We build humanoid robots and need hands that can use tools and objects made for people.
We want a matched pair of five-finger robot hands, one left and one right, for the two arms of each robot.

1. Volume: 150 pairs a year.
2. Movement: four fingers and an opposing thumb, with 21 joint axes in each hand, 16 of them independently driven. Finger joints bend at least 80°, each finger spreads at least 20° to either side, and the thumb swings at least 90° across the palm.
3. Fingertip: each digit presses with 25 N at peak and carries 1.5 kg for as long as we want.
4. Hook grip: four fingers together hold 30 kg, and go on holding it with the power off.
5. Speed without load: a finger closes in 0.6 s, and the thumb crosses its range in 1.2 s.
6. Duty: indoors and dry; moving under load for about a tenth of the time.
7. Size: the palm, without the thumb and its root, is at most 100 mm wide and 60 mm thick. From the arm's flange to the middle fingertip is at most 235 mm.
8. Mass: at most 1.25 kg a hand.
9. Arm: the flange is ISO 9409-1-31.5-4-M5. Through its hollow middle come 24 V at 5 A for each hand, a CAN pair and a stop loop. The hand must come off the arm without cutting or unsoldering a lead.
10. Stop: when the stop loop opens, the motors lose their supply, but the hand still knows where its joints are.
11. Touch: contact is sensed on the gripping side of every digit segment and on the palm.
12. Service: routine adjustment is done with the hand on the arm and no joint taken apart.

**Design reasoning**

**What 25 N costs at each joint**

Each finger has a spread axis and three bending joints, and the thumb has five axes: 21 in all. Five may follow others, so I let each digit's end joint copy the joint before it, 1:1. That joint's drive then pays for both levers. With the force at the pad's middle, 8 mm short of the tip, a finger's middle joint needs 25 N × (41 + 18) mm = 1.48 N m. The thumb's needs 25 × (49.3 + 21.3) = 1.77 N m, and a knuckle 25 × 81 = 2.03 N m. The hook load puts 74 N on each first link. At that link's middle this is 74 × 20 = 1.48 N m at the knuckle, held without current.

**Where sixteen motors fit**

A screw drive of this strength is 12 mm across and about 60 mm long with its guide. A finger's first link is 40 mm between hinges, so the drives can't sit in the fingers. Behind the wrist there is room, but every cord would then cross a flange that has to come apart. So they go in the palm: two rows of six at a 13 mm pitch, one on each side of a 3 mm wall in the chassis. The rows are 78 mm wide and 28.5 mm deep. A third row for the end joints would add 12.75 mm to a palm of about 53 mm and break the 60 mm limit.

**Holding 30 kg with the power off**

A geared drum would need a brake for each joint. An M4 × 0.7 lead screw has a lead angle of 3.6°, below a greased friction angle of about 6°, so it locks by itself. The price is that it passes only 37% of the work. With gearhead and guide, 25% is left. The motor's peak of 6.7 N mm through 24:1 gives 6.7 × 24 × 2π/0.7 × 0.25 = 360 N at the knuckles. The middle joints are geared lower: 43:1 gives the fingers' 650 N, and 62:1 gives the thumb's 940 N. At 33:1 and 50:1 a finger would press with only 20 N at its very end and the thumb with 21 N, and they would lift 12 N and 12.5 N there, against the 14.7 N that 1.5 kg weighs. The thumb's other joints get 760 N at 50:1, since 62:1 would slow its swing to 1.3 s. The longest stroke is the thumb's swing, 7 mm × 100° = 12.2 mm, and the guide leaves 12.6 mm.

**Cords that pull both ways**

A return spring would take its force from a grip with almost nothing to spare. Instead each slider pulls two strands, one straight up and one round an idler at the guide's foot. The cord is 1 mm HMPE braid, since wire rope of that size would tire on the idler's 2.5 mm radius. It runs in greased liners of wound steel wire, which pass e^(−0.07 × angle). The middle joint's liner turns through 415° and passes 60%, which leaves 650 N × 0.60 × 5 mm = 1.95 N m. Knuckles get 2.28 N m at peak, the thumb's middle joint 2.25, its root hinge 3.49, its swing 3.41 and its rotation 2.71.

Liners bear on hardened ferrules or adjusters, never straight on aluminium. The end joints use crossed 0.6 mm tungsten ropes over equal pulleys.

**Spreading the fingers**

The twelve screw cells are taken, so each knuckle base carries a small 216:1 motor. Its drum winds two cords, a further 3:1. Friction takes about a quarter: 0.3 × 3 × 0.74 = 0.67 N m rated. This drive doesn't lock.

**One finger, built eight times**

All fingers are alike, at a 22 mm pitch and 19.2 mm across the tips. Frames and yokes are milled from 7075, with forks 15.8 mm wide round tongues of 12.4 mm. The pulleys lie in a slot in the tongue. Hinge shafts are hardened stainless, and shoulders stop each bending joint just past straight, except the thumb's root hinge, which can lean back 35°.

Every axis runs in two flanged plain bushes. The worst is the thumb's lower swing bush: about 750 N on 5 × 4 mm is 38 MPa, against 140 allowed. Ball bearings of that size would dent.

**A thumb root that opposes**

An upright swing axis carries a bracket, whose second axis lies 20 mm out and tilts the thumb's yoke 45°. Above that sits the bending hinge. Bracket and mount serve either hand. A chloroprene bellows covers the root.

**Skins and covers**

Grip pads are moulded NBR, which takes glue, over thin force-sensing films: three in each digit and one in the palm, 16 a hand. At 1,200 a year, finger shells suit moulded PC-ABS. Palm shells, back covers and hoods are handed, 150 of each, and are printed in resin.

**Meeting the arm**

An aluminium adapter bolts to the flange first. The wrist is a cup that drops over it, clocked by a 3 mm dowel and drawn down by four cone screws. A push-pull socket in the middle parts the leads. The main board fuses the supply and cuts only the motor rails when the stop loop opens; encoders and logic stay fed. Two driver boards at the back run the motors. Ribbons lie in layers under the motors, and each finger's ribbon loops over its knuckle.

**Building and adjusting**

Each digit is built from the tip down and strung on its yoke. The wrist and then the fingers go on the chassis first. The cords are knotted to the sliders while the screw housings and the thumb still hang loose, and then these are screwed on. Boards, covers and bellows follow. The hood comes last: two screws free it, and it bares the screw drives' twelve adjusters.

**Check against the brief**

- Volume: the processes suit 150 pairs; not costed.
- Movement: met. 21 axes, 16 driven; 90° bends, ±25° spread, 100° swing. Fingers spread toward each other meet, so a finger spreads fully toward a neighbour only if that one gives way, and the thumb bends fully only in front of the palm.
- 25 N: to be tested. At a digit's very end a finger's middle joint gives 1.95/0.075 = 26 N, the thumb's 2.25/0.087 = 26 N and a straight finger's knuckle 2.28/0.089 = 25.6 N. That leaves only 2 to 4% to spare, on estimated motor torque and friction. The thumb's cord is to be tested too: it pulls 940 N where its slider holds it to 1,200 N. A dry liner gives less.
- 1.5 kg: to be tested in the bending direction. At a digit's very end, lifting takes 14.7 × 0.075 = 1.10 N m of the 1.17 rated at a finger's middle joint, 14.7 × 0.087 = 1.28 of 1.35 at the thumb's, and 14.7 × 0.089 = 1.31 of 1.36 at a straight finger's knuckle; the screws then hold it without current. If the estimates prove high, the joints draw on their peak to lift. Missed sideways: a straight finger holds 0.67/0.1025 = 6.5 N and then leans on its neighbour or its stop. To hold 1.5 kg there, the spread drive needs 14.7 × 0.1025 = 1.51 N m, over twice what it has, and probably more room in the palm. Moved sideways, the thumb's rotation needs 14.7 × 0.1223 = 1.80 N m against 1.62 rated, so it draws on its peak and heats 1.23 times as much as rated. It needs the 62:1 gearhead, which isn't in the model yet: that gives 2.01 N m and crosses its 70° in 0.93 s.
- 30 kg unpowered: the screws lock, and a knuckle cord sees 1.48/0.007 = 211 N, or 423 N with the handle at the link's far end, against 850 N at its knot. The chassis is estimated at 230 MPa, locally 280, against 503 at yield, with the knuckles tilting 1.4°. To be tested, as is the cone-screw joint at the wrist, which the same load tips with 38 N m.
- Speed: to be tested at a finger's middle joint, which at 43:1 takes 90/155 = 0.58 s at the motor's estimated top speed, without starting and stopping. The rest is met by calculation, with at least 0.14 s left for those: a knuckle takes 90/199 = 0.45 s, the thumb's swing 100/95 = 1.05 s and its middle joint 90/108 = 0.83 s. If a finger's middle joint proves too slow or too weak, it needs a stronger motor, since another ratio would mend one and spoil the other.
- Duty: the motors are rated for a tenth of the time; heating to be tested. Finger joints are open, which suits only dry rooms.
- Size: met. About 91 mm wide, 53 mm thick, and 209.5 mm from flange to fingertip.
- Mass: about 1.05 kg estimated; to be weighed.
- Arm: met, but for one question. Twelve screw drives at peak take 12 × 0.35 = 4.2 A. With the spread drives, the motor rails are held to 2 × 2.3 A, and the logic adds 0.2 A: 4.8 A in all. The socket has one contact left for the stop loop. May that return through the supply? If not, the socket needs an eighth contact.
- Stop: to be tested; only the motor rails are cut, and the encoders stay fed. Freeing a person's fingers is missed: the locked screws keep them caught, and a way to wind the screws back by hand has to be worked out; it may cost room under the hood.
- Touch: met over the films, which lie on every segment and on the palm. Most films cover only part of their pad, the palm's 24 × 44 mm; contact beside them isn't shown to be felt, and may need larger films.
- Service: met for adjustment. Besides the twelve under the hood, eight adjusters for the spread cords sit at the backs of the yokes, and five for the end joints under the tips' shells. A worn cord means taking off bellows, covers, boards and a housing, which is workshop work.

Other weak spots: the bellows stretches by a third at the far corner of the thumb's range, its mould still needs easing at one corner of the web, and walls beside threads in slider and yoke are down to about half a millimetre, and their strength has to be worked out before release.

The model that follows lacks a way to wind the screws back by hand, the 62:1 gearhead for the thumb's rotation and the eased corner of the bellows, and the hands can't be released without the first two. May a finger that carries 1.5 kg sideways lean on its stop? If not, stronger spread drives, which the model also lacks, must come first too.

design.py (build123d, millimetres) builds the pieces and their assembly, and ends with product, the parts list, where each made piece names the folder of its shop programs. Part 1 of 4:

FILE: design.py
"""A left and a right five-finger robot hand: 21 axes each, 16 of them worked by cords from motors in the palm."""
import functools
import math
from collections import defaultdict, namedtuple
from types import SimpleNamespace as Sizes

from build123d import *


# A hand's frame: z from the heel to the fingers, the palm faces -y, a right hand has its thumb at +x.
# A link's frame: origin on its hinge, x along the hinge, z along the link, the gripping side faces -y.
SIDES = {"left": -1, "right": 1}
FINGERS = ("index", "middle", "ring", "little")
FINGER_PITCH = 22
KNUCKLE_Z = {"index": 110.5, "middle": 113, "ring": 110.5, "little": 106.5}
SWING_AT = (14, -6, 27)  # the thumb's upright root axis, at the height of its rotation axis
SWING_ARM, ROOT_RISE = 20, 45  # from the swing axis to the oblique rotation axis, and the rise of the thumb's yoke

STANDS = {"left": ((-50.5, -0.5, 19.6), (26, 2.5, 6)), "right": ((67.5, -16.5, 16.6), (-7.5, 2, -34))}
POSE = {"left": {"index": (-8.5, 0, 1), "middle": (5.5, 0, 1), "ring": (9.5, 45, 69), "little": (21, 75, 73), "thumb": (34, -9, -2, 43)},
        "right": {"index": (-2.5, 2, 1), "middle": (-1.5, 10, 2), "ring": (0.5, 12, 18), "little": (0, 10, 48), "thumb": (22, -6, 6, 40)}}
RANGE = {"spread": (-25, 25), "mcp": (0, 90), "pip": (0, 90), "swing": (12, 112), "rotation": (-15, 55), "cmc": (-35, 40)}

# Flanged plain bushes, PTFE on a steel back (ISO 3547), by bore: outside, width, flange, flange thickness; they bear 140 MPa and see 40
Bush = namedtuple("Bush", "outside width flange lip")
BUSHES = {3: Bush(4.5, 3, 7, 0.75), 4: Bush(5.5, 3, 9, 0.75), 5: Bush(7, 4, 10, 1)}
HINGE_BORE, BUSH_PLAY = 3, 0.035  # of the two outer hinges; a fitted bush's bore is this much over its shaft
LEAD_IN, SIDE_PLAY, LUG_PLAY = 0.3, 0.15, 0.2  # beside a tongue and beside a yoke; the bushes' flanges stand out into it and take the thrust
THRUST_PLAY = 0.1  # what each flange leaves of it, so that no hinge binds as widths and flanges scatter
PRESS, JOURNAL = 0.02, 0.005  # the seats of bushes and shafts are reamed under size; m6 dowels are over size
BOND = 0.03  # dowels this small can't be pressed into 7075: their holes are reamed over size for retaining compound
INSIDE_R = 2.1  # inside corners that a 4 mm cutter leaves

# Hinges: the parent's two cheeks take the child's tongue, and the pulleys lie in the tongue's slot
FRAME_W, TONGUE_W, SLOT_W = 15.8, 12.4, 5.4
HUB_R, CHEEK_R, FORK_DEPTH, SLOT_END = 5.5, 6, 7.3, 7
CAP_T, CAP_STUD, SHAFT_THREAD, THREAD_RELIEF = 1.3, 4, 5.5, 1.1
END_PLAY = 0.05  # caps seat on the shaft and pivots on their lug, so that neither pinches a hinge
CAPS = {"mcp": Sizes(d=18.5, thread=2.5, holes=4, circle=11.5), "pip": Sizes(d=12.8, thread=2, holes=3, circle=8.4),
        "dip": Sizes(d=11.6, thread=2, holes=2, circle=7.6)}
CAP_HOLE = (1.6, 0.6)
STOP_R, STOP_GAP = {"mcp": 4.6, "pip": 4.6, "dip": 4.2}, 0.15  # a square corner on each cheek lands on the next link's shoulder, 2 degrees past straight
TIP_LUG = (7.6, 1.2, 5.5)  # the end link's shoulder: half width, and the y and z that it reaches to
# Cords: heat-set braid of low-creep HMPE; the driving cords bear 1900 N and 850 at a knot, the spread cords 1200 and 540. Coupling ropes: tungsten wire rope, 650 N.
# Liners: close-wound stainless flat wire, bore 1.2, greased
CORD, SPREAD_CORD, ROPE, LINER, PULLEY_T = 1, 0.8, 0.6, 1.6, 1.7
CORD_R = {"mcp": 7, "pip": 5, "cmc": 8, "swing": 7, "rotation": 7.2, "spread": 6.9, "drum": 2.3, "roller": 2.3, "idler": 2.5}  # to the cord's middle
KNOTS = {"spread": (2, 2), "single": (2.8, 3), "double": (3.6, 4), "sleeve": (1.8, 3)}  # across and long: stopper knots in one strand and in two, and the ropes' crimped sleeve
EYE = Sizes(d=2, flare=1, at=(0.65, 3.3), wall=2.6)  # both strands pass it to their knot; its place in a middle link, and that wall's thickness
COUPLING_X, ROPE_LANE = -1.8, (-4.2, -1.25, 4.5)  # the plane of the crossed ropes that make the end joint follow, and their way past the wall: x, x and z
ANCHOR = Sizes(d=2, y=(1.6, 4.3), below=9.2, tip=(1.3, 6.9))  # the ropes' dowels: two in the first link, this far below its end hinge, and one in the tip
NOTCH_W, SEAT_X = 1.6, 2.5  # notches in a bridge, for the next hinge's cords
TAIL_HOLE, TAIL_WAY, TAIL_PITCH, SHEET_T = 1.3, (1.6, 0), 0.3, 0.2  # the tactile sheets, their tails, and where these pass a middle link's wall
COARSE = {1.6: 0.35, 2: 0.4, 2.5: 0.45, 3: 0.5, 4: 0.7, 5: 0.8}  # ISO 261 pitches
SHELL_SCREW = Sizes(d=1.6, length=4, head=3, clear=1.8)  # ISO 7046 M1.6

# Yokes: a cross with the bending hinge above and the sideways hinge below
YOKES = {"finger": Sizes(drop=13.5, width=TONGUE_W, depth=16, flange=7.2, bore=4, shoulder=7.8, bend="mcp", turn="spread", track=1.4, floor=5.2, cord=1.25),
         "thumb": Sizes(drop=15.5, width=14.4, depth=18, flange=7.9, bore=5, shoulder=8.8, bend="cmc", turn="rotation", track=1.8, floor=6.5, cord=1.35)}
YOKE_GAP, YOKE_PLATE, YOKE_SCREEN = 9, 2, (-4.8, 0.6)  # room for the liners, the underside of their seat, and the front of their slot
YOKE_HOLES = Sizes(cords=((0, -2.5), (0, 2.5)), liners=((-1.9, 0), (1.9, 0)), spread=(4.4, 8.35), spread_d=1.1)  # the spread cords come out above the lugs
SEAT = Sizes(cord=1.25, liner=1.7, depth=1.4, passage=2, flare=1.5)  # for a liner's ground end; flare: the radius of the mouth that its cord leaves by
KNOT = Sizes(hole=1.35, pocket=3, depth=4, back=6.5, yoke=52, bracket=30)  # for a knot at the thumb's root; the angles place it on its track
FERRULE = Sizes(d=2.6, length=1.6, floor=0.5, seat=2.65)  # the hardened cap by which a liner bears on aluminium, with 230 MPa at most in a seat
SPREAD_STOP = Sizes(r=6.6, place=45, turn=26, slot=2.2, depth=1.8, pin=(2, 5))  # two pins in the knuckle base run in slots of the yoke

# Links
PROXIMAL = Sizes(length=40, width=FRAME_W, root=8, yoke="finger", front=-7, back=6, bridge=(13.2, 17.2), bridge_top=6, eye=3.6, seat=1.2,
                 half=9.1, pad=-10.2, pad_r=5.3, seam=5.2, shell=9.5, shell_r=3.6, start=9.6, screw=(3.9, 15.2), sheet=(12, 13))
METACARPAL = Sizes(length=49.5, width=17.8, root=9, yoke="thumb", front=-9, back=9, bridge=(14, 18), bridge_top=5.3, eye=2.9, seat=0.6,
                   half=10.1, pad=-12.3, pad_r=4.5, seam=6.5, shell=18, shell_r=5.5, start=10.5, screw=(6.6, 16), sheet=(12, 13))
MIDDLE = Sizes(length=23, half=9.1, pad=-8.5, pad_r=4.4, seam=1, shell=8.3, shell_r=3.2, screw=(3.2, 9.9), sheet=(10, 7))
THUMB_PROXIMAL = Sizes(**{**vars(MIDDLE), "length": 28, "shell": 9.3, "shell_r": 4, "seam": 1.8})
# The backs of the thumb's shells come down toward its middle hinge: to this y, over this run, with this radius; the dimple in the slope has a diameter, a depth and a place up it
BROWS = {"metacarpal": Sizes(y=8.6, run=4, r=9, dimple=(2.6, 0.4, 0.25)), "proximal": Sizes(y=6.8, run=2.4, r=1.2, dimple=(2, 0.35, 0.42))}
PRY_SLOT = (2.8, 8, 9.3)  # in the seam of the thumb's middle pad: its depth, and from z to z
TONGUE_END, FLOOR_T, SHELL_WALL, SEAM_GAP, DRAFT = 7.9, 1.4, 1.05, 0.1, 1.5
SHUT_DRAFT = 3  # of the skins' ends, notches and tabs, where the halves of their moulds shut on each other
FINGER_TIP = Sizes(length=26, half=9.6, pad=9.4, screws=(11.5, 19.8))
THUMB_TIP = Sizes(length=29.3, half=10, pad=10.6, screws=(12.5, 22.6))
TIP = Sizes(start=4.4, widest=8, seam=1, nail=6.7, front=-4.2, steps=(4.6, 2.7), boss=4.4, recess=3.3, grip=1.7, slot=9.9)
TIP_FILM = Sizes(start=10.2, half=(5, 2), past=0.8)  # its lower edge, half its width there and at the nose, and the y that it reaches to over the nose
TIP_ADJUSTER = Sizes(x=-2.5, y=2.6, above=1.5, recess=(-0.6, -0.85, 5.2), thread_end=7.4)  # its seat lies this far above the shell's first screw
MAGNET, MAGNET_ANGLE = (2, 3), 10  # the zero mark in a yoke's crown, which the link board passes

# Knuckle base, about the spread axis
BASE = Sizes(half=7.5, lug=3.5, gap=16.4, low=-16, rail=-9, opening=3.7, screws=(5.6, -12.2), slot=(2.2, -12.4), post=(-2.8, -7.1), window=(4, -10.2))
PIVOTS = {"finger": Sizes(head=12.5, thread=5, bore=4), "thumb": Sizes(head=9, thread=6, bore=5)}
PIVOT_HEAD, PIVOT_RIM, FINE_PITCH = 1, 1.7, 0.5
SPREAD_MOTOR = Sizes(d=12, length=28, gearhead=15, nose=6, pitch=0.5, shaft=2.5, knurl=(12, 2.56), out=4.1, y=-5.6)
DRUM = Sizes(seat=5.5, play=0.04, flanges=(1.3, 0.8), groove=1.8, lift=0.3, notch=1, notches=(-25, 25))  # its flanges run in the knuckle base
ROLLER = Sizes(at=(5.5, -8.85), rim=0.4, hub=0.3, play=0.1, pin=(2.5, 6), sunk=1.1)  # turns a spread cord from the drum up to the yoke

# Thumb root
BRACKET = Sizes(half=6.8, top=6, bottom=-16.5, groove=1.8, floor=-8.8, horn=7, bevel=2.2, pocket=(7.6, 4.6, 2.6), seat=-10.4, slant=29)
MOUNT = Sizes(half=6.5, post=(-3.2, 3.2), heel=-10.2, foot=4.6, top=48, seats=(4.5, 11.8), screws=(-7, 6), screws_z=7.2, sunk=2.2, waist=(3.6, 6.9, 7.6))

# Chassis and screw drives
WALL_Y = (13.25, 16.25)
# The hook load of 30 kg puts about 230 MPa into the corners of the foot and the ribs' ends, against 503 at yield
CHASSIS = Sizes(half=42.2, rib=3.1, rib_y=(3, 19), foot=(3, 10.3), foot_half=24, foot_y=(0.5, 22), corner=12.5, top=101,
                flare=(18, 30), slope=(77, 92), head=(73.7, 17.25), channel=(-18, 2, 8.7))
CELLS, CELL_PITCH = 6, 13
HOUSING = Sizes(half=39, depth=12.75, z=(43, 46.5, 70, 73.5), guide=(9, 9.5), window=6.5, axis=6.25, cords=2.1, pull=10.4, screws=(-26, 13), dowels=(-26, 26), corner=3.5)
MOTOR = Sizes(d=12, length=30, gearhead=12, nose=8, pitch=0.75, screw=4, lead=0.7, plain=6, neck=3.1, tip=2.5)
GEARS = {"mcp": 24, "pip": 43, "thumb": 50, "thumb pip": 62}  # the ratios of the two-stage gearheads; the last is for the thumb's middle joint
SLIDER = Sizes(w=HOUSING.guide[0] - 0.06, y=(0.03, HOUSING.guide[1] - 0.03), t=5, legs=5.9, gap=6, corner=1.2, slot=2.2, wall=1, pin=(2, 4), hole=1.3,
               pin_z=(1.7, 0.8), tail=(-2, 2.4), web=(1.15, 1.75), boss=(6.2, 8.5, 12.55), boss_z=(-2.3, 2.4))
TURN_R = (SLIDER.pin[0] + CORD) / 2  # of a cord's round turn on a slider's dowel
IDLER = Sizes(d=5.7, hub=1.5, pin=(3, 12), z=49.4, boss=(4.7, 5.6, 1.15))
KEY_PIN = (2, 10)  # through the chassis wall into both housings
# Hollow screws that set the cords' tension; out: how far they stand out when new; seat: for a liner, or for a knot or sleeve
ADJUSTER = Sizes(thread=3, length=5.5, relief=THREAD_RELIEF, head=(4, 2), out=0.8, teeth=6, notch=(0.8, 2.3), seat=(SEAT.liner, SEAT.depth))
SMALL_ADJUSTER = Sizes(thread=2.5, length=3.4, relief=THREAD_RELIEF, head=(3.5, 1.5), out=0.4, teeth=5, notch=(0.8, 2.15), seat=(1.9, 0.8))
# Which cell works which joint: row (1 behind the chassis wall, -1 in front of it) and column from the little finger's side
DRIVES = {"little mcp": (-1, 0), "thumb swing": (-1, 1), "ring mcp": (-1, 2), "middle mcp": (-1, 3), "thumb cmc": (-1, 4), "index mcp": (-1, 5),
          "little pip": (1, 0), "thumb rotation": (1, 1), "ring pip": (1, 2), "middle pip": (1, 3), "thumb mcp": (1, 4), "index pip": (1, 5)}
WRIST = Sizes(d=47, y=9, z=(-6.5, 3), cup=41, floor=0, socket=9, screws=((-13, 3.5), (13, 3.5), (-13, 18.5), (13, 18.5)))
# The size 0B push-pull socket with a protruding shell: M9 x 0.6, and 19.5 long with its solder cups
SOCKET = Sizes(pitch=0.6, shell=(10, 12.5), collar=(12.4, 2), mouth=(7, 10), thread=4.5, cups=(4, 7))
# Spaced unevenly; their seats in the adapter lie lower by draw, so that each cone bears on its seat's upper flank and pulls the faces together with about 1.8 kN
CONE_SCREW = Sizes(d=4, length=5, tip=0.4, z=-3, angles=(45, 135, 235, 305), draw=0.25, seat=4.8)
CLOCK_PIN = Sizes(size=(3, 6), at=225, proud=2.5)  # on the adapter's bolt circle: it clocks the hand and takes its torque
# The tool's side of ISO 9409-1-31.5-4-M5
ADAPTER = Sizes(d=WRIST.cup - 0.05, t=7.5, spigot=(19.98, 2.5), circle=31.5, bolt=5.5, head=(10, 5.3), pin=(5, 10), pin_at=-45, way=14, cone_pilot=1.5, relief=(25, 0.3))

# Boards, in their own x and y; a port is a socket's middle and the way (+1 or -1 in y) that its mouth faces
TAP_Z = (sum(HOUSING.z[:2]) / 2, sum(HOUSING.z[2:]) / 2)
BOARD_CORNER, BOARD_HOLE = 1, 2.2
LINK_BOARD = Sizes(w=11, z=(-11, 6.5), t=0.6, screws=(), ports={"bus": (1.8, -5, -1), "films": (0, 4.2, 1)})
KNUCKLE_BOARD = Sizes(w=36.4, z=(90.2, 100), t=1, spacer=0.5, screws=((-15.4, 92.9), (15.4, 92.9)),
                      ports={"main": (0, 92.7, -1), **{i: ((i - 1.5) * 7.2, 97.6, 1) for i in range(4)}})
# A plug slides in flat, and has 4.5 or more of bare board in front of its socket
MAIN_BOARD = Sizes(w=32, z=(15.5, 48), t=1.2, x=-19.5, spacer=5, screws=((-6.5, TAP_Z[0]), (6.5, TAP_Z[0])),
                   ports={"supply": (0, 19.6, -1), "robot": (0, 30.6, -1), "palm": (0, 45.5, 1), **{("rail", t): (t * 11.2, 18, -1) for t in (-1, 1)},
                          **{("drivers", t): (t * 12, 27.6, -1) for t in (-1, 1)}, **{("digits", t): (t * 12, 39.8, 1) for t in (-1, 1)}})
DRIVER_BOARD = Sizes(w=25.6, z=(16, 74.5), t=1, x=13, spacer=0.5, screws=[(0, z) for z in TAP_Z],
                     ports={"rail": (-7.75, 47.5, -1), "bus": (7.75, 47.5, -1),
                            **{(t, row): (t * 7.75, y, way) for t in (-1, 1) for row, (y, way) in enumerate(((18.25, -1), (29.5, -1), (56.25, -1), (72.25, 1)))}})
FILM_WAYS = {"first": 1.6, "second": 0, "tip": -1.6}  # where each film's two contacts lie in the link board's plug
RIBBON, RAIL_RIBBON, SUPPLY_RIBBON = 0.6, 0.8, 1.1  # thickness of the flat cables of AWG 32, 28 and 24

# Palm skin: its outline from the front (x, z, corner radius), and how it rounds off to the front and to the back
PALM_OUTLINE = ((-45, 0, 20), (45, 0, 20), (45.5, 74, 90), (43, 101.4, 5), (6, 104, 150), (-43, 96, 5), (-45.5, 74, 90))
PALM = Sizes(front=-17.5, pad=-14.5, shoulder=-7, front_inset=10, seam=3, waist=8, back=35.5, back_inset=16.3, wall=1.4, hood=4.5, slope=1.2, heel=3.6, corner=19)
HEEL_SEAM = (9.4, 0.6, 0.4)  # the groove round the palm's lower corner: its z, width and depth
CUFF = Sizes(middle=(10, -150), r=248.6, gap=0.3)  # the seam between the pad and the shell's upper rim
# The edge of the boot on the palm, from its top round by the palm's hollow, the heel and the thumb's side
BOOT_FOOT = ((42, -14.5, 72.5), (23, -14.5, 67), (7, -14.5, 56), (-2.5, -14.5, 40.5), (-4, -14.5, 25), (0.2, -14.5, 11.8),
             (12.5, -14.5, 5.7), (28, -11, 4), (40, -4, 8.5), (45, 5.5, 26), (45.5, 5.7, 51), (45.5, 1, 70))
# The boot's sections at those points: the middles of its four crests and of the troughs between them, as (per cent of the way from palm to thumb, height over that line).
# They stand a little full at the heel, to clear the thumb's root
BOOT_BALL = (((13, 0.5), (23, 1.5), (30, 4), (44, 3), (57, 5.5), (68, 4), (82, 7)),
             ((14, 2), (20, 3.5), (29, 5.5), (41, 6), (57, 8), (69, 7.5), (85, 9)),
             ((14, 2.5), (19, 4), (30, 6.5), (40, 7.5), (58, 9), (71, 8), (87, 8.5)),
             ((16, 2.5), (22, 4.5), (33, 7.5), (43, 9), (61, 9), (74, 8.5), (88, 7)),
             ((12, 2.5), (19, 5), (30, 7.5), (41, 10), (58, 8), (71, 7), (86, 5.5)),
             ((9, 1.5), (18, 3.5), (27, 4.5), (40, 6), (54, 5.5), (67, 4), (83, 4)),
             ((8, 4), (19, 3.5), (29, 6), (43, 4.5), (57, 7), (67, 3.5), (82, 5)))
# Round the thumb's side to the web, the last three points and the first two, the folds are deep: they hold 49 to 73 of rubber, as much as the opposed thumb draws out
# (42 to 69), and stretch by a third at the far corner of its range; their troughs sink into the palm
BOOT_WEB = {"left": (((11, 5), (23, 1.5), (34, 6.5), (46, 1.5), (59, 7.5), (66, 2.5), (81, 6)),
                     ((16, 2.5), (28, -2.5), (40, 4.5), (47, -0.5), (59, 6.5), (66, 0.5), (80, 6)),
                     ((21, 2), (31, -4.5), (49, 2.5), (58, -1), (66, 5.5), (75, 0), (83, 5)),
                     ((23, 6), (22, -2.5), (41, 3.5), (45, -2), (61, 3), (68, -1), (81, 3)),
                     ((19, 2.5), (26, -1), (39, 2), (47, -1.5), (60, 3), (69, 0), (82, 3))),
            "right": (((12, 5), (16, 2), (35, 7.5), (38, 2), (57, 6.5), (58, 0.5), (71, 2.5)),
                      ((10, 5), (19, 2), (41, 10), (38, 0), (55, 2.5), (45, -6.5), (64, -3)),
                      ((18, 12), (32, 4.5), (42, 9), (54, 1), (64, 2.5), (80, -4.5), (91, -3)),
                      ((12, 7), (25, -2), (43, 6), (54, -0.5), (67, 0.5), (82, -5), (93, -3)),
                      ((16, 2.5), (28, -0.5), (39, 3.5), (48, 0.5), (62, 1.5), (68, -3.5), (78, -1.5)))}
BOOT_RADII, BOOT_TIGHT, BOOT_SPANS = (1.2, 2, 1.2, 4, 1.2, 4, 1.2, 4), 0.75, (18, 50)  # of crests, troughs and neck where the way is long, and of all where it is short
BOOT = Sizes(wall=0.95, bead=0.9, neck=16.5, collar=19, origin=(22, 0, 35), turn=(17, -7, 55), front=16, land=2.2, gap=(17.5, 63.5), rim=(3.2, 0.6))
RIBS = Sizes(count=9, pitch=4.2, first=46.5, centre=(30, 33), r=4, high=0.4, low=25, top=88, side=-33, end=27, fade=12)


X, Y, Z = Vector(1, 0, 0), Vector(0, 1, 0), Vector(0, 0, 1)
CUT, KEEP, FAR = Mode.SUBTRACT, Mode.INTERSECT, 40
FROM_BASE = (Align.CENTER, Align.CENTER, Align.MIN)
sin, cos, tan = (lambda a: math.sin(math.radians(a))), (lambda a: math.cos(math.radians(a))), (lambda a: math.tan(math.radians(a)))


def outline(*corners):
    """A polygon through corners (u, v) or (u, v, radius)."""
    area = sum(a[0] * b[1] - a[1] * b[0] for a, b in zip(corners, corners[1:] + corners[:1]))
    with BuildSketch() as sketch:
        Polygon(*[c[:2] for c in (corners if area > 0 else corners[::-1])], align=None)
        for u, v, r in (c for c in corners if len(c) > 2):
            fillet(sketch.vertices().sort_by_distance((u, v, 0))[0], r)
    return sketch.sketch


def slab(u0, u1, v0, v1, r=0):
    return outline(*[(u, v, r) if r else (u, v) for u, v in ((u0, v0), (u1, v0), (u1, v1), (u0, v1))])


def disc(r, u=0, v=0):
    with BuildSketch() as sketch:
        with Locations((u, v)):
            Circle(r)
    return sketch.sketch


def blended(sketch, *near, r=INSIDE_R):
    """The sketch with the corners nearest to these points rounded."""
    face = sketch.face()
    return face.fillet_2d(r, [face.vertices().sort_by_distance((*p, 0))[0] for p in near])


def along_x(sketch, x0, x1, mode=Mode.ADD):
    """Extrudes a sketch in (y, z)."""
    return extrude(Plane.YZ.offset(x0) * sketch, x1 - x0, dir=X, mode=mode)


def along_y(sketch, y0, y1, mode=Mode.ADD):
    """Extrudes a sketch in (x, z)."""
    return extrude(Plane.XZ.offset(-y0) * sketch, y1 - y0, dir=Y, mode=mode)


def along_z(sketch, z0, z1, mode=Mode.ADD):
    return extrude(Plane.XY.offset(z0) * sketch, z1 - z0, dir=Z, mode=mode)


def hole(at, way, d, depth, lead=0, mode=CUT):
    """A hole from a point on a face; lead is the chamfer of its mouth."""
    with Locations(Plane(at, z_dir=way)):
        Cylinder(d / 2, depth, align=FROM_BASE, mode=mode)
        if lead:
            Cone(d / 2 + lead, d / 2, lead, align=FROM_BASE, mode=mode)


def turned(sketch):
    """Revolves a sketch in (radius, z)."""
    revolve(Plane.XZ * sketch, Axis.Z)


def bush_recess(bore, gap):
    """How deep a bush's flange is let into its face."""
    return BUSHES[bore].lip - gap + THRUST_PLAY


def bush_seats(bore, a, b, gap=SIDE_PLAY, blind=False):
    """Reamed seats at a and b, each with a lead-in and the recess for a bush's flange."""
    size, a, b, recess = BUSHES[bore], Vector(a), Vector(b), bush_recess(bore, gap)
    for mouth, way in ((a, b - a), (b, a - b)):
        hole(mouth, way, size.flange + 0.3, recess)
        hole(mouth + way.normalized() * recess, way, size.outside - PRESS, (size.width + 0.8 if blind else way.length / 2) - recess, LEAD_IN)


def shaft_hole(z, d, width):
    for s in (-1, 1):
        hole((s * width / 2, 0, z), -s * X, d - PRESS, width / 2, LEAD_IN)


def cheek(joint, half, end):
    """From the side, the end of a fork: round, with the square corner that stops its hinge."""
    r = STOP_R[joint]
    return disc(r, 0, end) + outline((-half, end - 4), (-r * cos(15), end + r * sin(15)), (0, end + r), (r, end + r), (half, end), (half, end - 4))


def arc_slot(r, middle, turn, width):
    with BuildSketch() as sketch:
        SlotArc(Edge.make_circle(r, start_angle=middle - turn, end_angle=middle + turn), width)
    return sketch.sketch


def stop_pins():
    """The x and z of the pins that stop a finger's spread."""
    return [(s * SPREAD_STOP.r * cos(SPREAD_STOP.place), -SPREAD_STOP.r * sin(SPREAD_STOP.place)) for s in (-1, 1)]


def fork(width, z0, z1):
    along_y(slab(-width / 2, width / 2, z0, z1, INSIDE_R), -FAR, FAR, CUT)


# ---------------------------------------------------------------- frames of the digits

def flared_mouth(at, way, d, flare):
    """Rounds the mouth of a cord's hole, which looks along way, with the room over it that the cutter takes."""
    outer = d / 2 + flare
    mouth = Plane(at, z_dir=way)
    revolve(mouth * (Plane.XZ * (slab(0, outer, -flare, INSIDE_R) - disc(flare, outer, -flare))), Axis(at, way), mode=CUT)


def yoke_mouths(k):
    """The flared mouths of a yoke: those of the bending hinge's cords in its floor, and those of the spread cords in its front."""
    (x, z), front = YOKE_HOLES.spread, k.track - k.depth / 2
    return ([((*at, k.floor - 0.05), Z, k.cord, SEAT.flare) for at in YOKE_HOLES.cords],
            [((s * x, front, z), -Y, YOKE_HOLES.spread_d, EYE.flare) for s in (-1, 1) if k.turn == "spread"])


def yoke(k, root):
    half, r, boss = k.width / 2, k.depth / 2, CORD_R[k.turn] - (SPREAD_CORD if k.turn == "spread" else CORD) / 2
    ledge, stop, front = k.drop - root - STOP_GAP, SPREAD_STOP, k.track - r
    shoulders = outline(*[(s * x, z) for s in (-1, 1) for x, z in ((k.flange * cos(10), -k.flange * sin(10)), (k.shoulder, ledge - 2), (k.shoulder, ledge))[::-s]])
    barrel = blended(disc(r, 0, k.drop) + slab(front, r, -FAR, k.drop), (front, k.drop - r / 2), r=1.6)
    with BuildPart() as part:
        along_y(disc(k.flange) + shoulders + slab(-half, half, 0, k.drop + r + 1), -r, r)
        along_x(barrel - slab(-YOKE_GAP / 2, YOKE_GAP / 2, -FAR - 5, YOKE_PLATE, INSIDE_R), -FAR, FAR, KEEP)
        along_y(disc(boss), -r, front)  # the track of the cords that turn the yoke
        # The pulley's slot, widened behind it for the liners of the next joint
        along_y(slab(-1.1, 1.1, k.floor, FAR, 1.05), -r, r, CUT)
        along_y(slab(-SLOT_W / 2, SLOT_W / 2, k.floor, FAR, INSIDE_R), YOKE_SCREEN[0], r, CUT)
        along_y(slab(-SLOT_W / 2, SLOT_W / 2, k.drop + YOKE_SCREEN[1], FAR, INSIDE_R), -r, r, CUT)
        bush_seats(k.bore, (-half, 0, k.drop), (half, 0, k.drop))
        bush_seats(k.bore, (0, -r, 0), (0, r, 0), LUG_PLAY, blind=True)  # the web between them seats the liners
        for s in (-1, 1):  # from their track the cords go through to knots at the back, a finger's through adjusters
            if k.turn == "spread":
                back = (s * YOKE_HOLES.spread[0], r, YOKE_HOLES.spread[1])
                hole(back, -Y, YOKE_HOLES.spread_d, r - front)
                hole(back, -Y, SMALL_ADJUSTER.thread, SMALL_ADJUSTER.length + 1.6)
                along_y(arc_slot(stop.r, s * (90 - stop.place) - 90, stop.turn - math.degrees((stop.slot - stop.pin[0]) / 2 / stop.r), stop.slot), r - stop.depth, r, CUT)
            else:
                back = (s * (boss + 0.85) * cos(KNOT.yoke), r, (boss + 0.85) * sin(KNOT.yoke))
                hole(back, -Y, KNOT.hole, k.depth)
                hole(back, -Y, KNOT.pocket, KNOT.back)
        for x, y in YOKE_HOLES.cords:
            hole((x, y, 0), Z, k.cord, k.floor + 1)
            hole((x, y, 0), Z, FERRULE.seat, YOKE_PLATE + FERRULE.length)
        for mouths in yoke_mouths(k):
            for mouth in mouths:
                flared_mouth(*mouth)
        for x, y in YOKE_HOLES.liners:
            hole((x, y, 0), Z, SEAT.passage, k.floor + INSIDE_R)
        hole((half, *magnet_place(k)), -X, *MAGNET)
    return part.part


def magnet_place(k):
    """On a yoke, y and z of the magnet that marks its bending hinge's zero."""
    r = (k.depth / 2 + BUSHES[k.bore].flange / 2) / 2
    return r * sin(MAGNET_ANGLE), k.drop + r * cos(MAGNET_ANGLE)


def make_finger_yoke():
    return yoke(YOKES["finger"], PROXIMAL.root)


def make_thumb_yoke():
    return yoke(YOKES["thumb"], METACARPAL.root)


def long_frame(k):
    """A link with a fork at each end, hollow from the back."""
    half, end, root = k.width / 2, k.length, YOKES[k.yoke]
    past = -RANGE[root.bend][0]  # the heel lands on the yoke's shoulder just beyond this
    corner = ((k.back, -k.root * tan(45 - past / 2)), (k.back, 0)) if past else ((STOP_R["mcp"], -k.root), (k.root * cos(30), -k.root * sin(30)))
    heel = outline((0, 0), (k.root * sin(past), -k.root * cos(past)), *corner)
    side = disc(k.root) + cheek("pip", CHEEK_R, end) + outline((k.front, 0), (k.front, end + k.front - 3), (-CHEEK_R, end - 4), (CHEEK_R, end - 4),
                                                               *([(k.back, end - 12)] if k.back > CHEEK_R else []), (k.back, 0))
    with BuildPart() as part:
        if k.root > k.back:
            along_x(blended(side + heel, *[(y, math.sqrt(k.root ** 2 - y * y)) for y in (k.front, k.back)]), -half, half)
        else:
            along_x(side + heel, -half, half)
            for s in (-1, 1):
                along_x(slab(-FAR, FAR, end - FORK_DEPTH, end + FAR), s * FRAME_W / 2, s * half, CUT)
        fork(root.width + 2 * SIDE_PLAY, -FAR, k.bridge[0])
        fork(TONGUE_W + 2 * SIDE_PLAY, end - FORK_DEPTH, end + FAR)
        floor = k.front + FLOOR_T
        along_y(slab(-TONGUE_W / 2, TONGUE_W / 2, k.bridge[1], end - ANCHOR.below - 2, INSIDE_R), floor, FAR, CUT)
        along_y(slab(-SLOT_W / 2, SLOT_W / 2, k.bridge[1] + 3, end), floor, FAR, CUT)
        if k.bridge_top < k.back:
            along_y(slab(-TONGUE_W / 2, TONGUE_W / 2, 0, k.bridge[1] + 5), k.bridge_top, FAR, CUT)
        # The bridge: the root hinge's cords pass its eye to their knot, the next hinge's liners bear on it at the two notches
        hole(eye(k)[0], Z, EYE.d, k.bridge[1] - k.bridge[0])
        flared_mouth(*eye(k))
        for x in (-SEAT_X, SEAT_X):
            along_y(slab(x - NOTCH_W / 2, x + NOTCH_W / 2, k.bridge[0] - 1, k.bridge[1] + 1), k.seat, FAR, CUT)
        shaft_hole(0, root.bore, k.width)
        shaft_hole(end, HINGE_BORE, FRAME_W)
        for y in ANCHOR.y:  # the coupling ropes drop in between two dowels, their sleeve below
            hole((-half, y, end - ANCHOR.below), X, ANCHOR.d + BOND, half, LEAD_IN / 2)
        hole((0, k.front, sheet_middle(k)), Y, TAIL_HOLE, FLOOR_T)
        for s in (-1, 1):
            hole((s * half, *k.screw), -s * X, SHELL_SCREW.d, half - SEAT_X)
    return part.part


def eye(k):
    """The mouth by which a link's own cord comes to its knot."""
    return (0, k.eye, k.bridge[0]) if hasattr(k, "bridge") else (*EYE.at, SLOT_END), -Z, EYE.d, EYE.flare


def sheet_middle(k):
    return (k.bridge[0] + k.length + k.front - 3) / 2 if hasattr(k, "bridge") else k.length / 2


def make_proximal_frame():
    return long_frame(PROXIMAL)


def make_metacarpal_frame():
    return long_frame(METACARPAL)


def middle_frame(k):
    half, end, ledge = FRAME_W / 2, k.length, STOP_R["pip"] + STOP_GAP
    with BuildPart() as part:
        along_x(disc(HUB_R) + cheek("dip", HUB_R, end) + slab(-HUB_R, HUB_R, 0, end - 4), -half, half)
        for s in (-1, 1):
            along_x(outline((-FAR, -FAR), (FAR, -FAR), (FAR, ledge), (1, ledge), (-HUB_R, TONGUE_END), (-FAR, TONGUE_END)), s * TONGUE_W / 2, s * half, CUT)
        fork(SLOT_W, -FAR, SLOT_END)
        fork(TONGUE_W + 2 * SIDE_PLAY, end - FORK_DEPTH, end + FAR)
        # Behind the wall lies the cord's knot; the coupling ropes pass beside it, the films' tails through it
        along_y(slab(ROPE_LANE[0], SLOT_W / 2, SLOT_END + EYE.wall, end, INSIDE_R) + slab(*ROPE_LANE, end, 1.3), FLOOR_T - HUB_R, FAR, CUT)
        for x, y in (EYE.at, TAIL_WAY):
            hole((x, y, SLOT_END - INSIDE_R), Z, EYE.d, EYE.wall + 2 * INSIDE_R)
        flared_mouth(*eye(k))
        bush_seats(HINGE_BORE, (-TONGUE_W / 2, 0, 0), (TONGUE_W / 2, 0, 0))
        shaft_hole(end, HINGE_BORE, FRAME_W)
        hole((0, -HUB_R, sheet_middle(k)), Y, TAIL_HOLE, FLOOR_T)
        for s in (-1, 1):
            hole((s * half, *k.screw), -s * X, SHELL_SCREW.d, SHELL_SCREW.length + 0.5)
    return part.part


def make_middle_frame():
    return middle_frame(MIDDLE)


def make_thumb_proximal_frame():
    return middle_frame(THUMB_PROXIMAL)


def tip_core(k, play=0):
    """The end link's outlines from the side and from the back."""
    end, half, (high, low), step = k.length - 4 + play, TONGUE_W / 2, TIP.steps, k.screws[0] + 3
    side = disc(HUB_R) + outline((-HUB_R, 0), (-HUB_R, SLOT_END), (TIP.front, SLOT_END + 1.5, INSIDE_R), *nose(end), (low, end),
                                 (low, step + 2.5, INSIDE_R), (high, step), (high, SLOT_END + 2.2, INSIDE_R), (HUB_R, SLOT_END + 1), (HUB_R, 0))
    return side, outline((-half, -FAR), (half, -FAR), (half, step, 8), (half - 2, end, 2.5), (2 - half, end, 2.5), (-half, step, 8))


def nose(end):
    return (TIP.front, end - 6, 4), (-1, end, 1.5)


def tip_film(k, margin=0):
    """The tactile film that lies on an end link's front and over its nose; with a margin, its pocket in the pad"""
    end, (wide, narrow), start = k.length - 4, TIP_FILM.half, TIP_FILM.start - margin
    core = outline((TIP.front, 0), *nose(end), (FAR, end), (FAR, 0)).face()
    layer = Face(core.outer_wire().offset_2d(SHEET_T)) & slab(-FAR, TIP_FILM.past + margin, start, FAR)
    with BuildPart() as part:
        along_x(layer if margin else layer - core, -FAR, FAR)
        along_y(outline(*[(s * (x + margin), z) for s in (-1, 1) for x, z in ((wide, 0), (wide, k.screws[0] + 3), (narrow, end + 1))[::s]]), -FAR, FAR, KEEP)
    return part.part


def tip_adjuster(k):
    """The seat of the adjuster that the coupling ropes pass to their sleeve."""
    return Vector(TIP_ADJUSTER.x, TIP_ADJUSTER.y, k.screws[0] + TIP_ADJUSTER.above)


def distal_frame(k):
    (side, back), seat, (wall, floor, long), way = tip_core(k), tip_adjuster(k), TIP_ADJUSTER.recess, SMALL_ADJUSTER.thread / 2 + 0.1
    with BuildPart() as part:
        along_x(side, -TONGUE_W / 2, TONGUE_W / 2)
        along_y(back, -FAR, FAR, KEEP)
        along_x(slab(TIP_LUG[1], STOP_R["dip"] + 0.1, STOP_R["dip"] + STOP_GAP, TIP_LUG[2]), -TIP_LUG[0], TIP_LUG[0])
        along_y(slab(-SLOT_W / 2, COUPLING_X + SLOT_W / 2 + 0.05, -FAR, TIP.slot, 1.6), -FAR, FAR, CUT)
        bush_seats(HINGE_BORE, (-TONGUE_W / 2, 0, 0), (TONGUE_W / 2, 0, 0))
        hole((-TONGUE_W / 2, *ANCHOR.tip), X, ANCHOR.d + BOND, TONGUE_W)
        # The adjuster's recess under the shell, and the way to it from the nose
        along_x(slab(floor, FAR, seat.Z, seat.Z + long, 1.6), -FAR, wall, CUT)
        along_x(slab(seat.Y - way, FAR, seat.Z, FAR), -FAR, seat.X + way, CUT)
        hole(seat, -Z, SMALL_ADJUSTER.thread, seat.Z - TIP_ADJUSTER.thread_end)
        for z, y in zip(k.screws, TIP.steps):
            hole((0, y, z), -Y, SHELL_SCREW.d, SHELL_SCREW.length - TIP.grip + 1.3)
    return part.part


def make_distal_frame():
    return distal_frame(FINGER_TIP)


def make_thumb_distal_frame():
    return distal_frame(THUMB_TIP)


# ---------------------------------------------------------------- skins of the digits: each is an outer body less what lies under and inside it

def arch(half, seam, crown, r):
    """A skin's section: drafted sides from past the seam up to a flat crown."""
    low, lean = seam - math.copysign(6, crown - seam), lambda y: (y - seam) * math.copysign(tan(DRAFT), crown - seam)
    return outline((lean(low) - half, low), (half - lean(low), low), (half - lean(crown), crown, r), (lean(crown) - half, crown, r))


def drafted(y, z0, z1, way=1):
    """From the side, a band from z0 to z1 at y, which widens along way by the shut-offs' draft."""
    lean = FAR * tan(SHUT_DRAFT)
    return outline((y, z0), (y + way * FAR, z0 - lean), (y + way * FAR, z1 + lean), (y, z1))


def cap_room(joint, z, way):
    """From the side, the notch in a skin for a hinge's cap; it opens along way in y."""
    r = CAPS[joint].d / 2 + 0.25
    return disc(r, 0, z) + drafted(0, z - r, z + r, way)


def cap_rooms(k, way):
    root, end = ("mcp", "pip") if hasattr(k, "bridge") else ("pip", "dip")
    return cap_room(root, 0, way) + cap_room(end, k.length, way)


def back_room(k):
    """From the side, all that lies behind the seam of a link's skins, with the tab round the shell's screw."""
    y, z = k.screw
    behind = slab(k.seam, FAR, -FAR, 2 * FAR)
    return behind + disc(2.3, y, z) + drafted(y, z - 2.3, z + 2.3) if y - 2.3 < k.seam else behind


def pad_rim(k):
    """From the side, all that lies behind a pad's rim."""
    room = back_room(k) + cap_rooms(k, 1)
    return room + drafted(k.seam - PRY_SLOT[0], *PRY_SLOT[1:]) if k is THUMB_PROXIMAL else room


def shell_rim(k):
    """From the side, all that lies in front of a shell's rim."""
    return slab(-FAR, FAR, -FAR, 2 * FAR) - Pos(SEAM_GAP, 0) * back_room(k) + cap_rooms(k, -1)


def skin(outer, hollow):
    with BuildPart() as part:
        add(outer)
        add(hollow, mode=CUT)
    return part.part


def pad_bodies(k):
    long, end = hasattr(k, "bridge"), k.length
    front, half = (k.front, k.width / 2) if long else (-HUB_R, FRAME_W / 2)
    low = ((k.pad, k.start + 2, 3), (front, k.start), (FAR, k.start - 3)) if long else ((k.pad, 0.4 - k.pad, 1.5), (front, 1.3 - front), (FAR, -6))
    high = ((FAR, end + 6), (front, end + front - (0.4 if long else 1.3)), (k.pad, end + k.pad - 0.4, 3 if long else 1.5))
    with BuildPart() as outer:
        along_z(arch(k.half, k.seam, k.pad, k.pad_r), -5, end + 5)
        along_x(outline(*[(y - 0.02 * (y == k.pad), *rest) for y, *rest in low + high]), -FAR, FAR, KEEP)
        if k is PROXIMAL:  # the scoop that passes over the knuckle's seat
            r, seat = BASE.half + 0.4, BASE.gap / 2 + BASE.lug + 0.3
            revolve(Plane.XZ.offset(YOKES["finger"].drop) * outline((0, 0), (r, 0), (r, seat), (r - 1.2, seat + 1), (2, seat + 3.8), (0, seat + 3.8)),
                    Axis((0, -YOKES["finger"].drop, 0), Z), mode=CUT)
    with BuildPart() as hollow:
        along_x(pad_rim(k), -FAR, FAR)
        along_z(slab(-half, half, front, FAR), -FAR, 2 * FAR)
        w, h = k.sheet
        along_y(slab(-w / 2 - 0.2, w / 2 + 0.2, sheet_middle(k) - h / 2 - 0.2, sheet_middle(k) + h / 2 + 0.2), front - SHEET_T, 0)
    return outer.part, hollow.part


def brow(k, size, edge, way, wall=0):
    """From the side, what a shell's back loses where it comes down to the end at z = edge, which looks along way; with a wall, what its inside loses."""
    crown, low, slope = k.shell - wall + 0.02, size.y if wall else size.y - 2, size.run / (k.shell - size.y)
    z = lambda y: edge - way * (slope * (y - size.y) + wall * math.hypot(1, slope))
    return outline((crown, edge - way * FAR / 2), (crown, z(crown), max(size.r - wall, 0.3)), (low, z(low)), (low - 0.1, edge + way * 5), (FAR, edge + way * 5), (FAR, edge - way * FAR / 2))


def shell_bodies(k):
    long, end = hasattr(k, "bridge"), k.length
    start, stop = (k.start - 1, end - 2) if long else (0.4, end - 1.4)
    brows = [(BROWS["metacarpal"], stop, 1)] * (k is METACARPAL) + [(BROWS["proximal"], start, -1)] * (k is THUMB_PROXIMAL)
    with BuildPart() as outer:
        along_z(arch(k.half, k.seam, k.shell, k.shell_r), -5, end + 5)
        along_x(drafted(k.shell + 1, start, stop, -1), -FAR, FAR, KEEP)
        for size, edge, way in brows:
            (d, depth, place), rise = size.dimple, k.shell - size.y
            along_x(brow(k, size, edge, way), -FAR, FAR, CUT)
            with Locations(Vector(0, size.y + rise * place, edge - way * size.run * place) + Vector(0, size.run, way * rise).normalized() * (d * d / 8 / depth - depth / 2)):
                Sphere(d * d / 8 / depth + depth / 2, mode=CUT)
    with BuildPart() as hollow:
        along_z(arch(k.half - SHELL_WALL, k.seam, k.shell - SHELL_WALL, k.shell_r - SHELL_WALL), -FAR, 2 * FAR)
        for size, edge, way in brows:
            along_x(brow(k, size, edge, way, SHELL_WALL), -FAR, FAR, CUT)
        along_x(shell_rim(k), -FAR, FAR)
    return outer.part, hollow.part


def link_shell(k):
    with BuildPart() as part:
        add(skin(*shell_bodies(k)))
        for s in (-1, 1):
            hole((s * k.half, *k.screw), -s * X, SHELL_SCREW.clear, 2, (SHELL_SCREW.head - SHELL_SCREW.clear) / 2)
    return part.part


def make_proximal_pad():
    return skin(*pad_bodies(PROXIMAL))


def make_middle_pad():
    return skin(*pad_bodies(MIDDLE))


def make_metacarpal_pad():
    return skin(*pad_bodies(METACARPAL))


def make_thumb_proximal_pad():
    return skin(*pad_bodies(THUMB_PROXIMAL))


def make_proximal_shell():
    return link_shell(PROXIMAL)


def make_middle_shell():
    return link_shell(MIDDLE)


def make_metacarpal_shell():
    return link_shell(METACARPAL)


def make_thumb_proximal_shell():
    return link_shell(THUMB_PROXIMAL)


def tip_dome(k, way, wall=0):
    """A fingertip's pad (way -1) or nail (way 1), lofted through half sections that reach a little past the seam."""
    base, full, sections = TIP.seam - way * (0.5 + wall), 2.5 if way < 0 else 3.8, []
    rows = [(z, 1, 0) for z in (TIP.start - 3 - wall, (TIP.start + TIP.widest - 3) / 2)]
    rows += [(TIP.widest + (k.length - wall - TIP.widest) * sin(a), cos(a), sin(a)) for a in range(0, 88, 12)]
    for z, shrink, run in rows:
        half = (k.half - wall) * shrink ** 0.58
        high = abs(TIP.seam - base) + (k.pad * shrink ** 0.75 if way < 0 else (TIP.nail * (1 - 0.2 * run) - wall) * shrink ** 0.55)
        rim = [(half * math.copysign(abs(cos(a)) ** (2 / full), cos(a)) * (1 - 0.04 * sin(a) ** (2 / full)), base + way * high * abs(sin(a)) ** (2 / full), z)
               for a in (0, 5, 16, 33, 55, 76, 90, 104, 125, 147, 164, 175, 180)]
        rim[-1] = (-half, base, z)
        sections.append(Wire([Edge.make_spline([Vector(p) for p in rim], parameters=list(range(len(rim)))), Edge.make_line(rim[-1], rim[0])]))
    return Solid.make_loft(sections)


def tip_rim(way):
    """From the side, all that lies beyond the rim of a fingertip's pad (way -1) or nail (way 1)."""
    beyond = (TIP.seam, FAR) if way < 0 else (-FAR, TIP.seam + SEAM_GAP)
    return slab(*beyond, -FAR, 2 * FAR) + cap_room("dip", 0, -way)


def tip_pad_bodies(k):
    (side, back), film = tip_core(k, 0.1), tip_film(k, 0.2)
    with BuildPart() as outer:
        add(tip_dome(k, -1))
        along_x(outline((-FAR, FAR + 0.4), (-HUB_R, HUB_R + 0.4), (FAR, 0), (FAR, -FAR), (-FAR, -FAR)), -FAR, FAR, CUT)
    with BuildPart() as hollow:
        along_x(side + slab(0, FAR, 0, k.length - 3.9), -FAR, FAR)
        along_y(back, -FAR, FAR, KEEP)
        add(film)
        along_y(slab(-1.5, 1.5, 0, TIP_FILM.start + 0.6), TIP.front - 1.4, 0)  # room for the film's tail
        along_x(tip_rim(-1), -FAR, FAR)
    return outer.part, hollow.part


def tip_shell_bodies(k):
    with BuildPart() as outer:
        add(tip_dome(k, 1))
        along_x(outline((FAR, TIP.start + 2), (-FAR, TIP.start - 2.5), (-FAR, -FAR), (FAR, -FAR)), -FAR, FAR, CUT)
        for z, y in zip(k.screws, TIP.steps):
            hole((0, y + TIP.grip, z), Y, TIP.recess, 5)
            hole((0, y + TIP.grip, z), -Y, SHELL_SCREW.clear, TIP.grip, (SHELL_SCREW.head - SHELL_SCREW.clear) / 2)
    with BuildPart() as hollow:
        add(tip_dome(k, 1, SHELL_WALL))
        for z, y in zip(k.screws, TIP.steps):
            with Locations(Plane((0, y, z), z_dir=Y)):
                Cone(TIP.boss / 2, TIP.boss / 2 + 0.5, 5, align=FROM_BASE, mode=CUT)
        along_x(tip_rim(1), -FAR, FAR)
    return outer.part, hollow.part


def make_fingertip_pad():
    return skin(*tip_pad_bodies(FINGER_TIP))


def make_thumb_tip_pad():
    return skin(*tip_pad_bodies(THUMB_TIP))


def make_fingertip_shell():
    return skin(*tip_shell_bodies(FINGER_TIP))


def make_thumb_tip_shell():
    return skin(*tip_shell_bodies(THUMB_TIP))

# ---------------------------------------------------------------- turned pieces, each along z

def cap(k):
    """Bears on the end of the hinge's shaft at z = 0; its stud screws into it, and a pin spanner takes its holes."""
    r, stud = k.d / 2, k.thread / 2
    with BuildPart() as part:
        turned(outline((0, -CAP_STUD), (stud - 0.3, -CAP_STUD), (stud, 0.3 - CAP_STUD), (stud, -THREAD_RELIEF), (stud - 0.3, -THREAD_RELIEF), (stud - 0.3, 0),
                       (r, 0), (r, CAP_T - 0.4), (r - 0.4, CAP_T), (0, CAP_T)))
        with Locations((0, 0, CAP_T)), PolarLocations(k.circle / 2, k.holes):
            Hole(CAP_HOLE[0] / 2, CAP_HOLE[1])
    return part.part


def make_knuckle_cap():
    return cap(CAPS["mcp"])


def make_middle_cap():
    return cap(CAPS["pip"])


def make_end_cap():
    return cap(CAPS["dip"])


def shaft(d, width, thread):
    r, half, core = d / 2, width / 2 + END_PLAY, (thread - COARSE[thread]) / 2
    with BuildPart() as part:
        turned(outline((core, -half), (r - LEAD_IN, -half), (r, LEAD_IN - half), (r, half - LEAD_IN), (r - LEAD_IN, half), (core, half)))
        for s in (-1, 1):
            hole((0, 0, s * half), -s * Z, thread, SHAFT_THREAD)
    return part.part


def make_knuckle_shaft():
    return shaft(YOKES["finger"].bore, FRAME_W, CAPS["mcp"].thread)


def make_hinge_shaft():
    return shaft(HINGE_BORE, FRAME_W, CAPS["pip"].thread)


def make_thumb_root_shaft():
    return shaft(YOKES["thumb"].bore, METACARPAL.width, CAPS["mcp"].thread)


def pulley(joint, bore, hubs=(0, 0), rim=0.6, hub_wall=0.7):
    """A free pulley with its groove at z = 0; hubs are the lengths of the spacers on its two sides."""
    r, inner, half = CORD_R[joint], (bore + 0.03) / 2, PULLEY_T / 2
    with BuildPart() as part:
        turned(slab(inner, r + rim, -half, half) + slab(inner, inner + hub_wall, -half - hubs[0], half + hubs[1])
               - disc(CORD / 2, r) - slab(r, r + 2, -CORD / 2, CORD / 2))
    return part.part


HUB = (SLOT_W - PULLEY_T) / 2 - 0.05


def make_knuckle_pulley():
    return pulley("mcp", YOKES["finger"].bore, (HUB, HUB), rim=0.9)


def make_thumb_root_pulley():
    return pulley("cmc", YOKES["thumb"].bore, (HUB, HUB))


def make_hub_pulley():
    return pulley("pip", HINGE_BORE, (0, HUB))


def make_coupling_pulley():
    return pulley("pip", HINGE_BORE)


def make_roller():
    return pulley("roller", ROLLER.pin[0], (0, ROLLER.hub), ROLLER.rim, 0.9)


def make_idler():
    return pulley("idler", IDLER.pin[0], (0, IDLER.hub), IDLER.d / 2 - CORD_R["idler"], 0.6)


PIVOT_SHOULDER = END_PLAY - BASE.lug


def pivot(k):
    """Screws through a fixed lug from z = 0; its journal runs in a bush."""
    r, journal, shoulder = k.thread / 2, k.bore / 2, PIVOT_SHOULDER
    tip = shoulder - LUG_PLAY - BUSHES[k.bore].width
    with BuildPart() as part:
        turned(outline((0, tip), (journal - 0.3, tip), (journal, tip + 0.3), (journal, shoulder), (r, shoulder), (r, -THREAD_RELIEF), (r - 0.4, -THREAD_RELIEF),
                       (r - 0.4, 0), (k.head / 2, 0), (k.head / 2, PIVOT_HEAD - 0.3), (k.head / 2 - 0.3, PIVOT_HEAD), (0, PIVOT_HEAD)))
        with Locations((0, 0, PIVOT_HEAD)), PolarLocations(k.head / 2 - PIVOT_RIM, 2):
            Hole(CAP_HOLE[0] / 2, PIVOT_HEAD)
    return part.part


def make_spread_pivot():
    return pivot(PIVOTS["finger"])


def make_thumb_pivot():
    return pivot(PIVOTS["thumb"])


SPREAD_NOSE = 2.4
DRUM_LENGTH = sum(DRUM.flanges) + DRUM.groove


def drum_notches():
    r = CORD_R["drum"] + (DRUM.notch - SPREAD_CORD) / 2
    return [(r * sin(a), r * cos(a)) for a in DRUM.notches]


def make_drum():
    """Pressed on the spread motor's knurled shaft. Two cords hang by their knots in the notches of its upper flange, and are wound on half a turn, each its own way"""
    r, barrel, bore, low = (DRUM.seat - DRUM.play) / 2, CORD_R["drum"] - SPREAD_CORD / 2, SPREAD_MOTOR.shaft / 2, DRUM.flanges[0]
    with BuildPart() as part:
        turned(outline((bore + LEAD_IN, 0), (r, 0), (r, low), (barrel, low), (barrel, low + DRUM.groove), (r, low + DRUM.groove), (r, DRUM_LENGTH),
                       (bore, DRUM_LENGTH), (bore, LEAD_IN)))
        for at in drum_notches():
            hole((*at, DRUM_LENGTH), -Z, DRUM.notch, DRUM.flanges[1])
    return part.part


def adjuster(k):
    """A hollow screw whose head is a star wheel, which a pick turns notch by notch."""
    r, bore, (head, high), (notch, circle), (seat, sunk), neck = k.thread / 2, SEAT.cord / 2, k.head, k.notch, k.seat, k.thread / 2 - 0.66 * COARSE[k.thread]
    with BuildPart() as part:
        turned(outline((bore, -k.length), (r - 0.3, -k.length), (r, 0.3 - k.length), (r, -k.relief), (neck, -k.relief), (neck, 0),
                       (head / 2, 0), (head / 2, high), (seat / 2, high), (seat / 2, high - sunk), (bore, high - sunk)))
        with BuildSketch(Plane.XY.offset(high)), PolarLocations(circle, k.teeth):
            Circle(notch)
        extrude(amount=0.5 - high, mode=CUT)
    return part.part


def make_adjuster():
    return adjuster(ADJUSTER)  # under the pulling liner of each screw drive; it takes up 3.5 of cord


def make_small_adjuster():
    return adjuster(SMALL_ADJUSTER)  # under the knot of each spread cord and the sleeve of each pair of coupling ropes; it takes up 1.5


def make_liner_ferrule():
    """Its floor bears on z = 0"""
    k, cord, liner = FERRULE, SEAT.cord / 2, SEAT.liner / 2
    with BuildPart() as part:
        turned(outline((cord, 0), (k.d / 2, 0), (k.d / 2, k.length), (liner, k.length), (liner, k.floor), (cord, k.floor)))
    return part.part


# ---------------------------------------------------------------- the palm's mechanism

def make_knuckle_base():
    k, low, inner, (slot, floor), (post, high) = BASE, BASE.low, BASE.gap / 2, BASE.slot, BASE.post
    outer, drum_top = inner + k.lug, low + SPREAD_NOSE + DRUM.lift + DRUM_LENGTH
    with BuildPart() as part:
        along_x(outline((-outer, low), (WALL_Y[0], low), (WALL_Y[0], k.rail), (outer, k.rail + 1.5, INSIDE_R), (outer, k.half), (inner, k.half), (inner, k.rail, INSIDE_R),
                        (post + 2.5, k.rail, INSIDE_R), (post, high), (slot - inner, high), (slot - inner, floor, 1.05), (-inner, floor, 1.05), (-inner, k.half), (-outer, k.half)),
                -k.half, k.half)
        along_y(disc(k.half) + slab(-FAR, FAR, -FAR, 0), -FAR, FAR, KEEP)
        # The liners come up between two rails, from under the back lug; in front of them the drum's knots swing
        along_y(slab(-k.opening, k.opening, -FAR, -6.4, INSIDE_R), -0.7, FAR, CUT)
        along_y(slab(0.2 - k.opening, k.opening - 0.2, drum_top, 0), slot - inner, 0, CUT)
        hole((0, -outer, 0), Y, PIVOTS["finger"].thread, 2 * outer)
        hole((0, SPREAD_MOTOR.y, low), Z, SPREAD_MOTOR.nose, SPREAD_NOSE + 1)
        hole((0, SPREAD_MOTOR.y, low), Z, DRUM.seat, drum_top - low + 2)
        hole((0, -outer, k.window[1]), Y, k.window[0], k.lug + slot / 2)  # the cords are hooked into the drum through this
        for s in (-1, 1):
            hole((s * ROLLER.at[0], -outer, ROLLER.at[1]), Y, ROLLER.pin[0] + BOND, ROLLER.sunk + ROLLER.pin[1] + 0.7, LEAD_IN)
            hole((s * k.screws[0], WALL_Y[0], k.screws[1]), -Y, 2.5, 8)
        for x, z in stop_pins():
            hole((x, outer, z), -Y, SPREAD_STOP.pin[0] + BOND, k.lug, LEAD_IN)
    return part.part


ROOT = Pos(0, SWING_ARM, 0) * Rot(ROOT_RISE - 90, 0, 0)  # the thumb's yoke in its bracket


ROTATION_TRACK = 0.4 - (YOKES["thumb"].depth - YOKES["thumb"].track) / 2


def rotation_seat(s):
    """In the yoke's frame, the mouth of a liner's seat in the bracket and its direction, which is a tangent to the cord's track."""
    k = BRACKET
    return Vector(s * k.half, ROTATION_TRACK, k.seat - (k.half - k.pocket[0] / 2) * tan(k.slant)), Vector(-s * cos(k.slant), 0, sin(k.slant))


def make_thumb_bracket():
    """Swings about z; its oblique fork carries the thumb's yoke"""
    k, inner = BRACKET, YOKES["thumb"].depth / 2 + LUG_PLAY
    outer, boss, shoulder = inner + BASE.lug, CORD_R["swing"] - CORD / 2, BRACKET.bottom + BRACKET.groove
    on = lambda y, z: tuple((ROOT * Pos(0, y, z)).position)[1:]
    point, way = lambda *p: (ROOT * Pos(*p)).position, lambda *p: (ROOT * Pos(*p)).position - ROOT.position
    neck, chin = on(-outer, 0)[0] - on(-outer, 0)[1] + k.top, on(outer, 0)[0] - on(outer, 0)[1] + shoulder
    with BuildPart() as part:
        along_x(outline((-k.half, k.bottom), (k.half, k.bottom), (k.half, shoulder), (chin, shoulder, 4), on(outer, k.horn), on(inner, k.horn), (*on(inner, k.floor), 1.6),
                        (*on(-inner, k.floor), 1.6), on(-inner, k.horn), on(-outer, k.horn), (neck, k.top, INSIDE_R), (-k.half, k.top)), -k.half, k.half)
        along_z(slab(-FAR, FAR, -FAR, 0) - disc(k.half), -FAR, FAR, CUT)
        for s in (-1, 1):
            extrude(ROOT * (Plane.XZ.offset(-s * inner) * (slab(-FAR, FAR, 0, FAR) - disc(k.half))), BASE.lug + 0.1, dir=way(0, s, 0), mode=CUT)
            hole(point(0, s * outer, 0), way(0, -s, 0), PIVOTS["thumb"].thread, BASE.lug + 0.1)
            extrude(ROOT * outline((s * (k.half - k.bevel), outer), (s * k.half, outer - k.bevel), (s * k.half, outer)), FAR / 2, dir=way(0, 0, 1), both=True, mode=CUT)
        bush_seats(YOKES["thumb"].bore, (0, 0, k.bottom), (0, 0, k.top), LUG_PLAY)
        # The track of the swing's cords, with a hole and a knot's pocket for each hand
        along_z(disc(2 * boss) - disc(boss), k.bottom - 1, shoulder, CUT)
        for s in (-1, 1):
            x, y = (boss + 0.85) * sin(KNOT.bracket), (boss + 0.85) * cos(KNOT.bracket)
            hole((s * x, y, k.bottom), Z, KNOT.hole, k.groove + KNOT.depth)
            hole((s * k.half, y, shoulder + KNOT.depth), -s * X, KNOT.pocket, k.half - x + KNOT.pocket / 2)
        # The seats of the rotation's liners, whose cords cross in a pocket under the yoke
        w, length, depth = k.pocket
        extrude(ROOT * Pos(0, 0, k.floor - depth) * slab(-w / 2, w / 2, 0.05 - inner, length - inner, INSIDE_R), depth + 2, dir=way(0, 0, 1), mode=CUT)
        for s in (-1, 1):
            mouth, run = rotation_seat(s)
            hole(point(*(mouth - run)), way(*run), SEAT.cord, k.half - 0.5)
            hole(point(*(mouth - run)), way(*run), FERRULE.seat, FERRULE.length + 1)
    return part.part


def make_thumb_mount():
    """Stands in front of the chassis, its middle plane on the swing axis; turned round it serves the left hand"""
    k, (x, _, z) = MOUNT, SWING_AT
    low, high = z + BRACKET.bottom - LUG_PLAY, z + BRACKET.top + LUG_PLAY
    with BuildPart() as part:
        along_y(outline((k.heel, k.foot), (x - 5, k.foot), (x - 3.5, low - BASE.lug, INSIDE_R), (x + k.half, low - BASE.lug), (x + k.half, low), (k.post[1], low, INSIDE_R),
                        (k.post[1], high, INSIDE_R), (x + k.half, high), (x + k.half, high + BASE.lug), (k.post[1], high + BASE.lug, 4), (k.post[1], k.top), (k.post[0], k.top),
                        (k.post[0], low, INSIDE_R), (k.heel, low)), -k.half, k.half)
        along_z(slab(x, FAR, -FAR, FAR) - disc(k.half, x), 0, 2 * FAR, CUT)
        for s in (-1, 1):  # the bracket swings into these
            along_z(disc(k.waist[0], k.waist[1], s * k.waist[2]), high - 3, k.top, CUT)
        hole((x, 0, 0), Z, PIVOTS["thumb"].thread, k.top)
        along_z(disc(PIVOTS["thumb"].head / 2 + 0.2, x), 0, low - BASE.lug, CUT)
        for at in mount_screws():
            hole((at[0], -k.half, at[1]), Y, 2.2, 2 * k.half)
            for s in (-1, 1):
                hole((at[0], s * k.half, at[1]), -s * Y, 4.2, k.sunk)
        hole((COVER_SCREW[0], -k.half, COVER_SCREW[1]), Y, 2, 2 * k.half)
        for s in (-1, 1):
            hole((k.post[0] - INSIDE_R, s * k.seats[0], k.seats[1]), X, SEAT.cord, k.post[1] - k.post[0] + 2 * INSIDE_R)
            hole((k.post[0] - INSIDE_R, s * k.seats[0], k.seats[1]), X, FERRULE.seat, INSIDE_R + FERRULE.length)
    return part.part


COVER_SCREW = (-2.4, 7.4)  # the palm shell's screw at the boot's lower corner


def mount_screws():
    return [(x, MOUNT.screws_z) for x in MOUNT.screws] + [(0, TAP_Z[0])]


def cell_x(column):
    return (column - (CELLS - 1) / 2) * CELL_PITCH


def pull_x(cell):
    """Where a cell's pulling strand rises, from the cell's middle: on the side toward the palm's edge."""
    return math.copysign(TURN_R, cell)
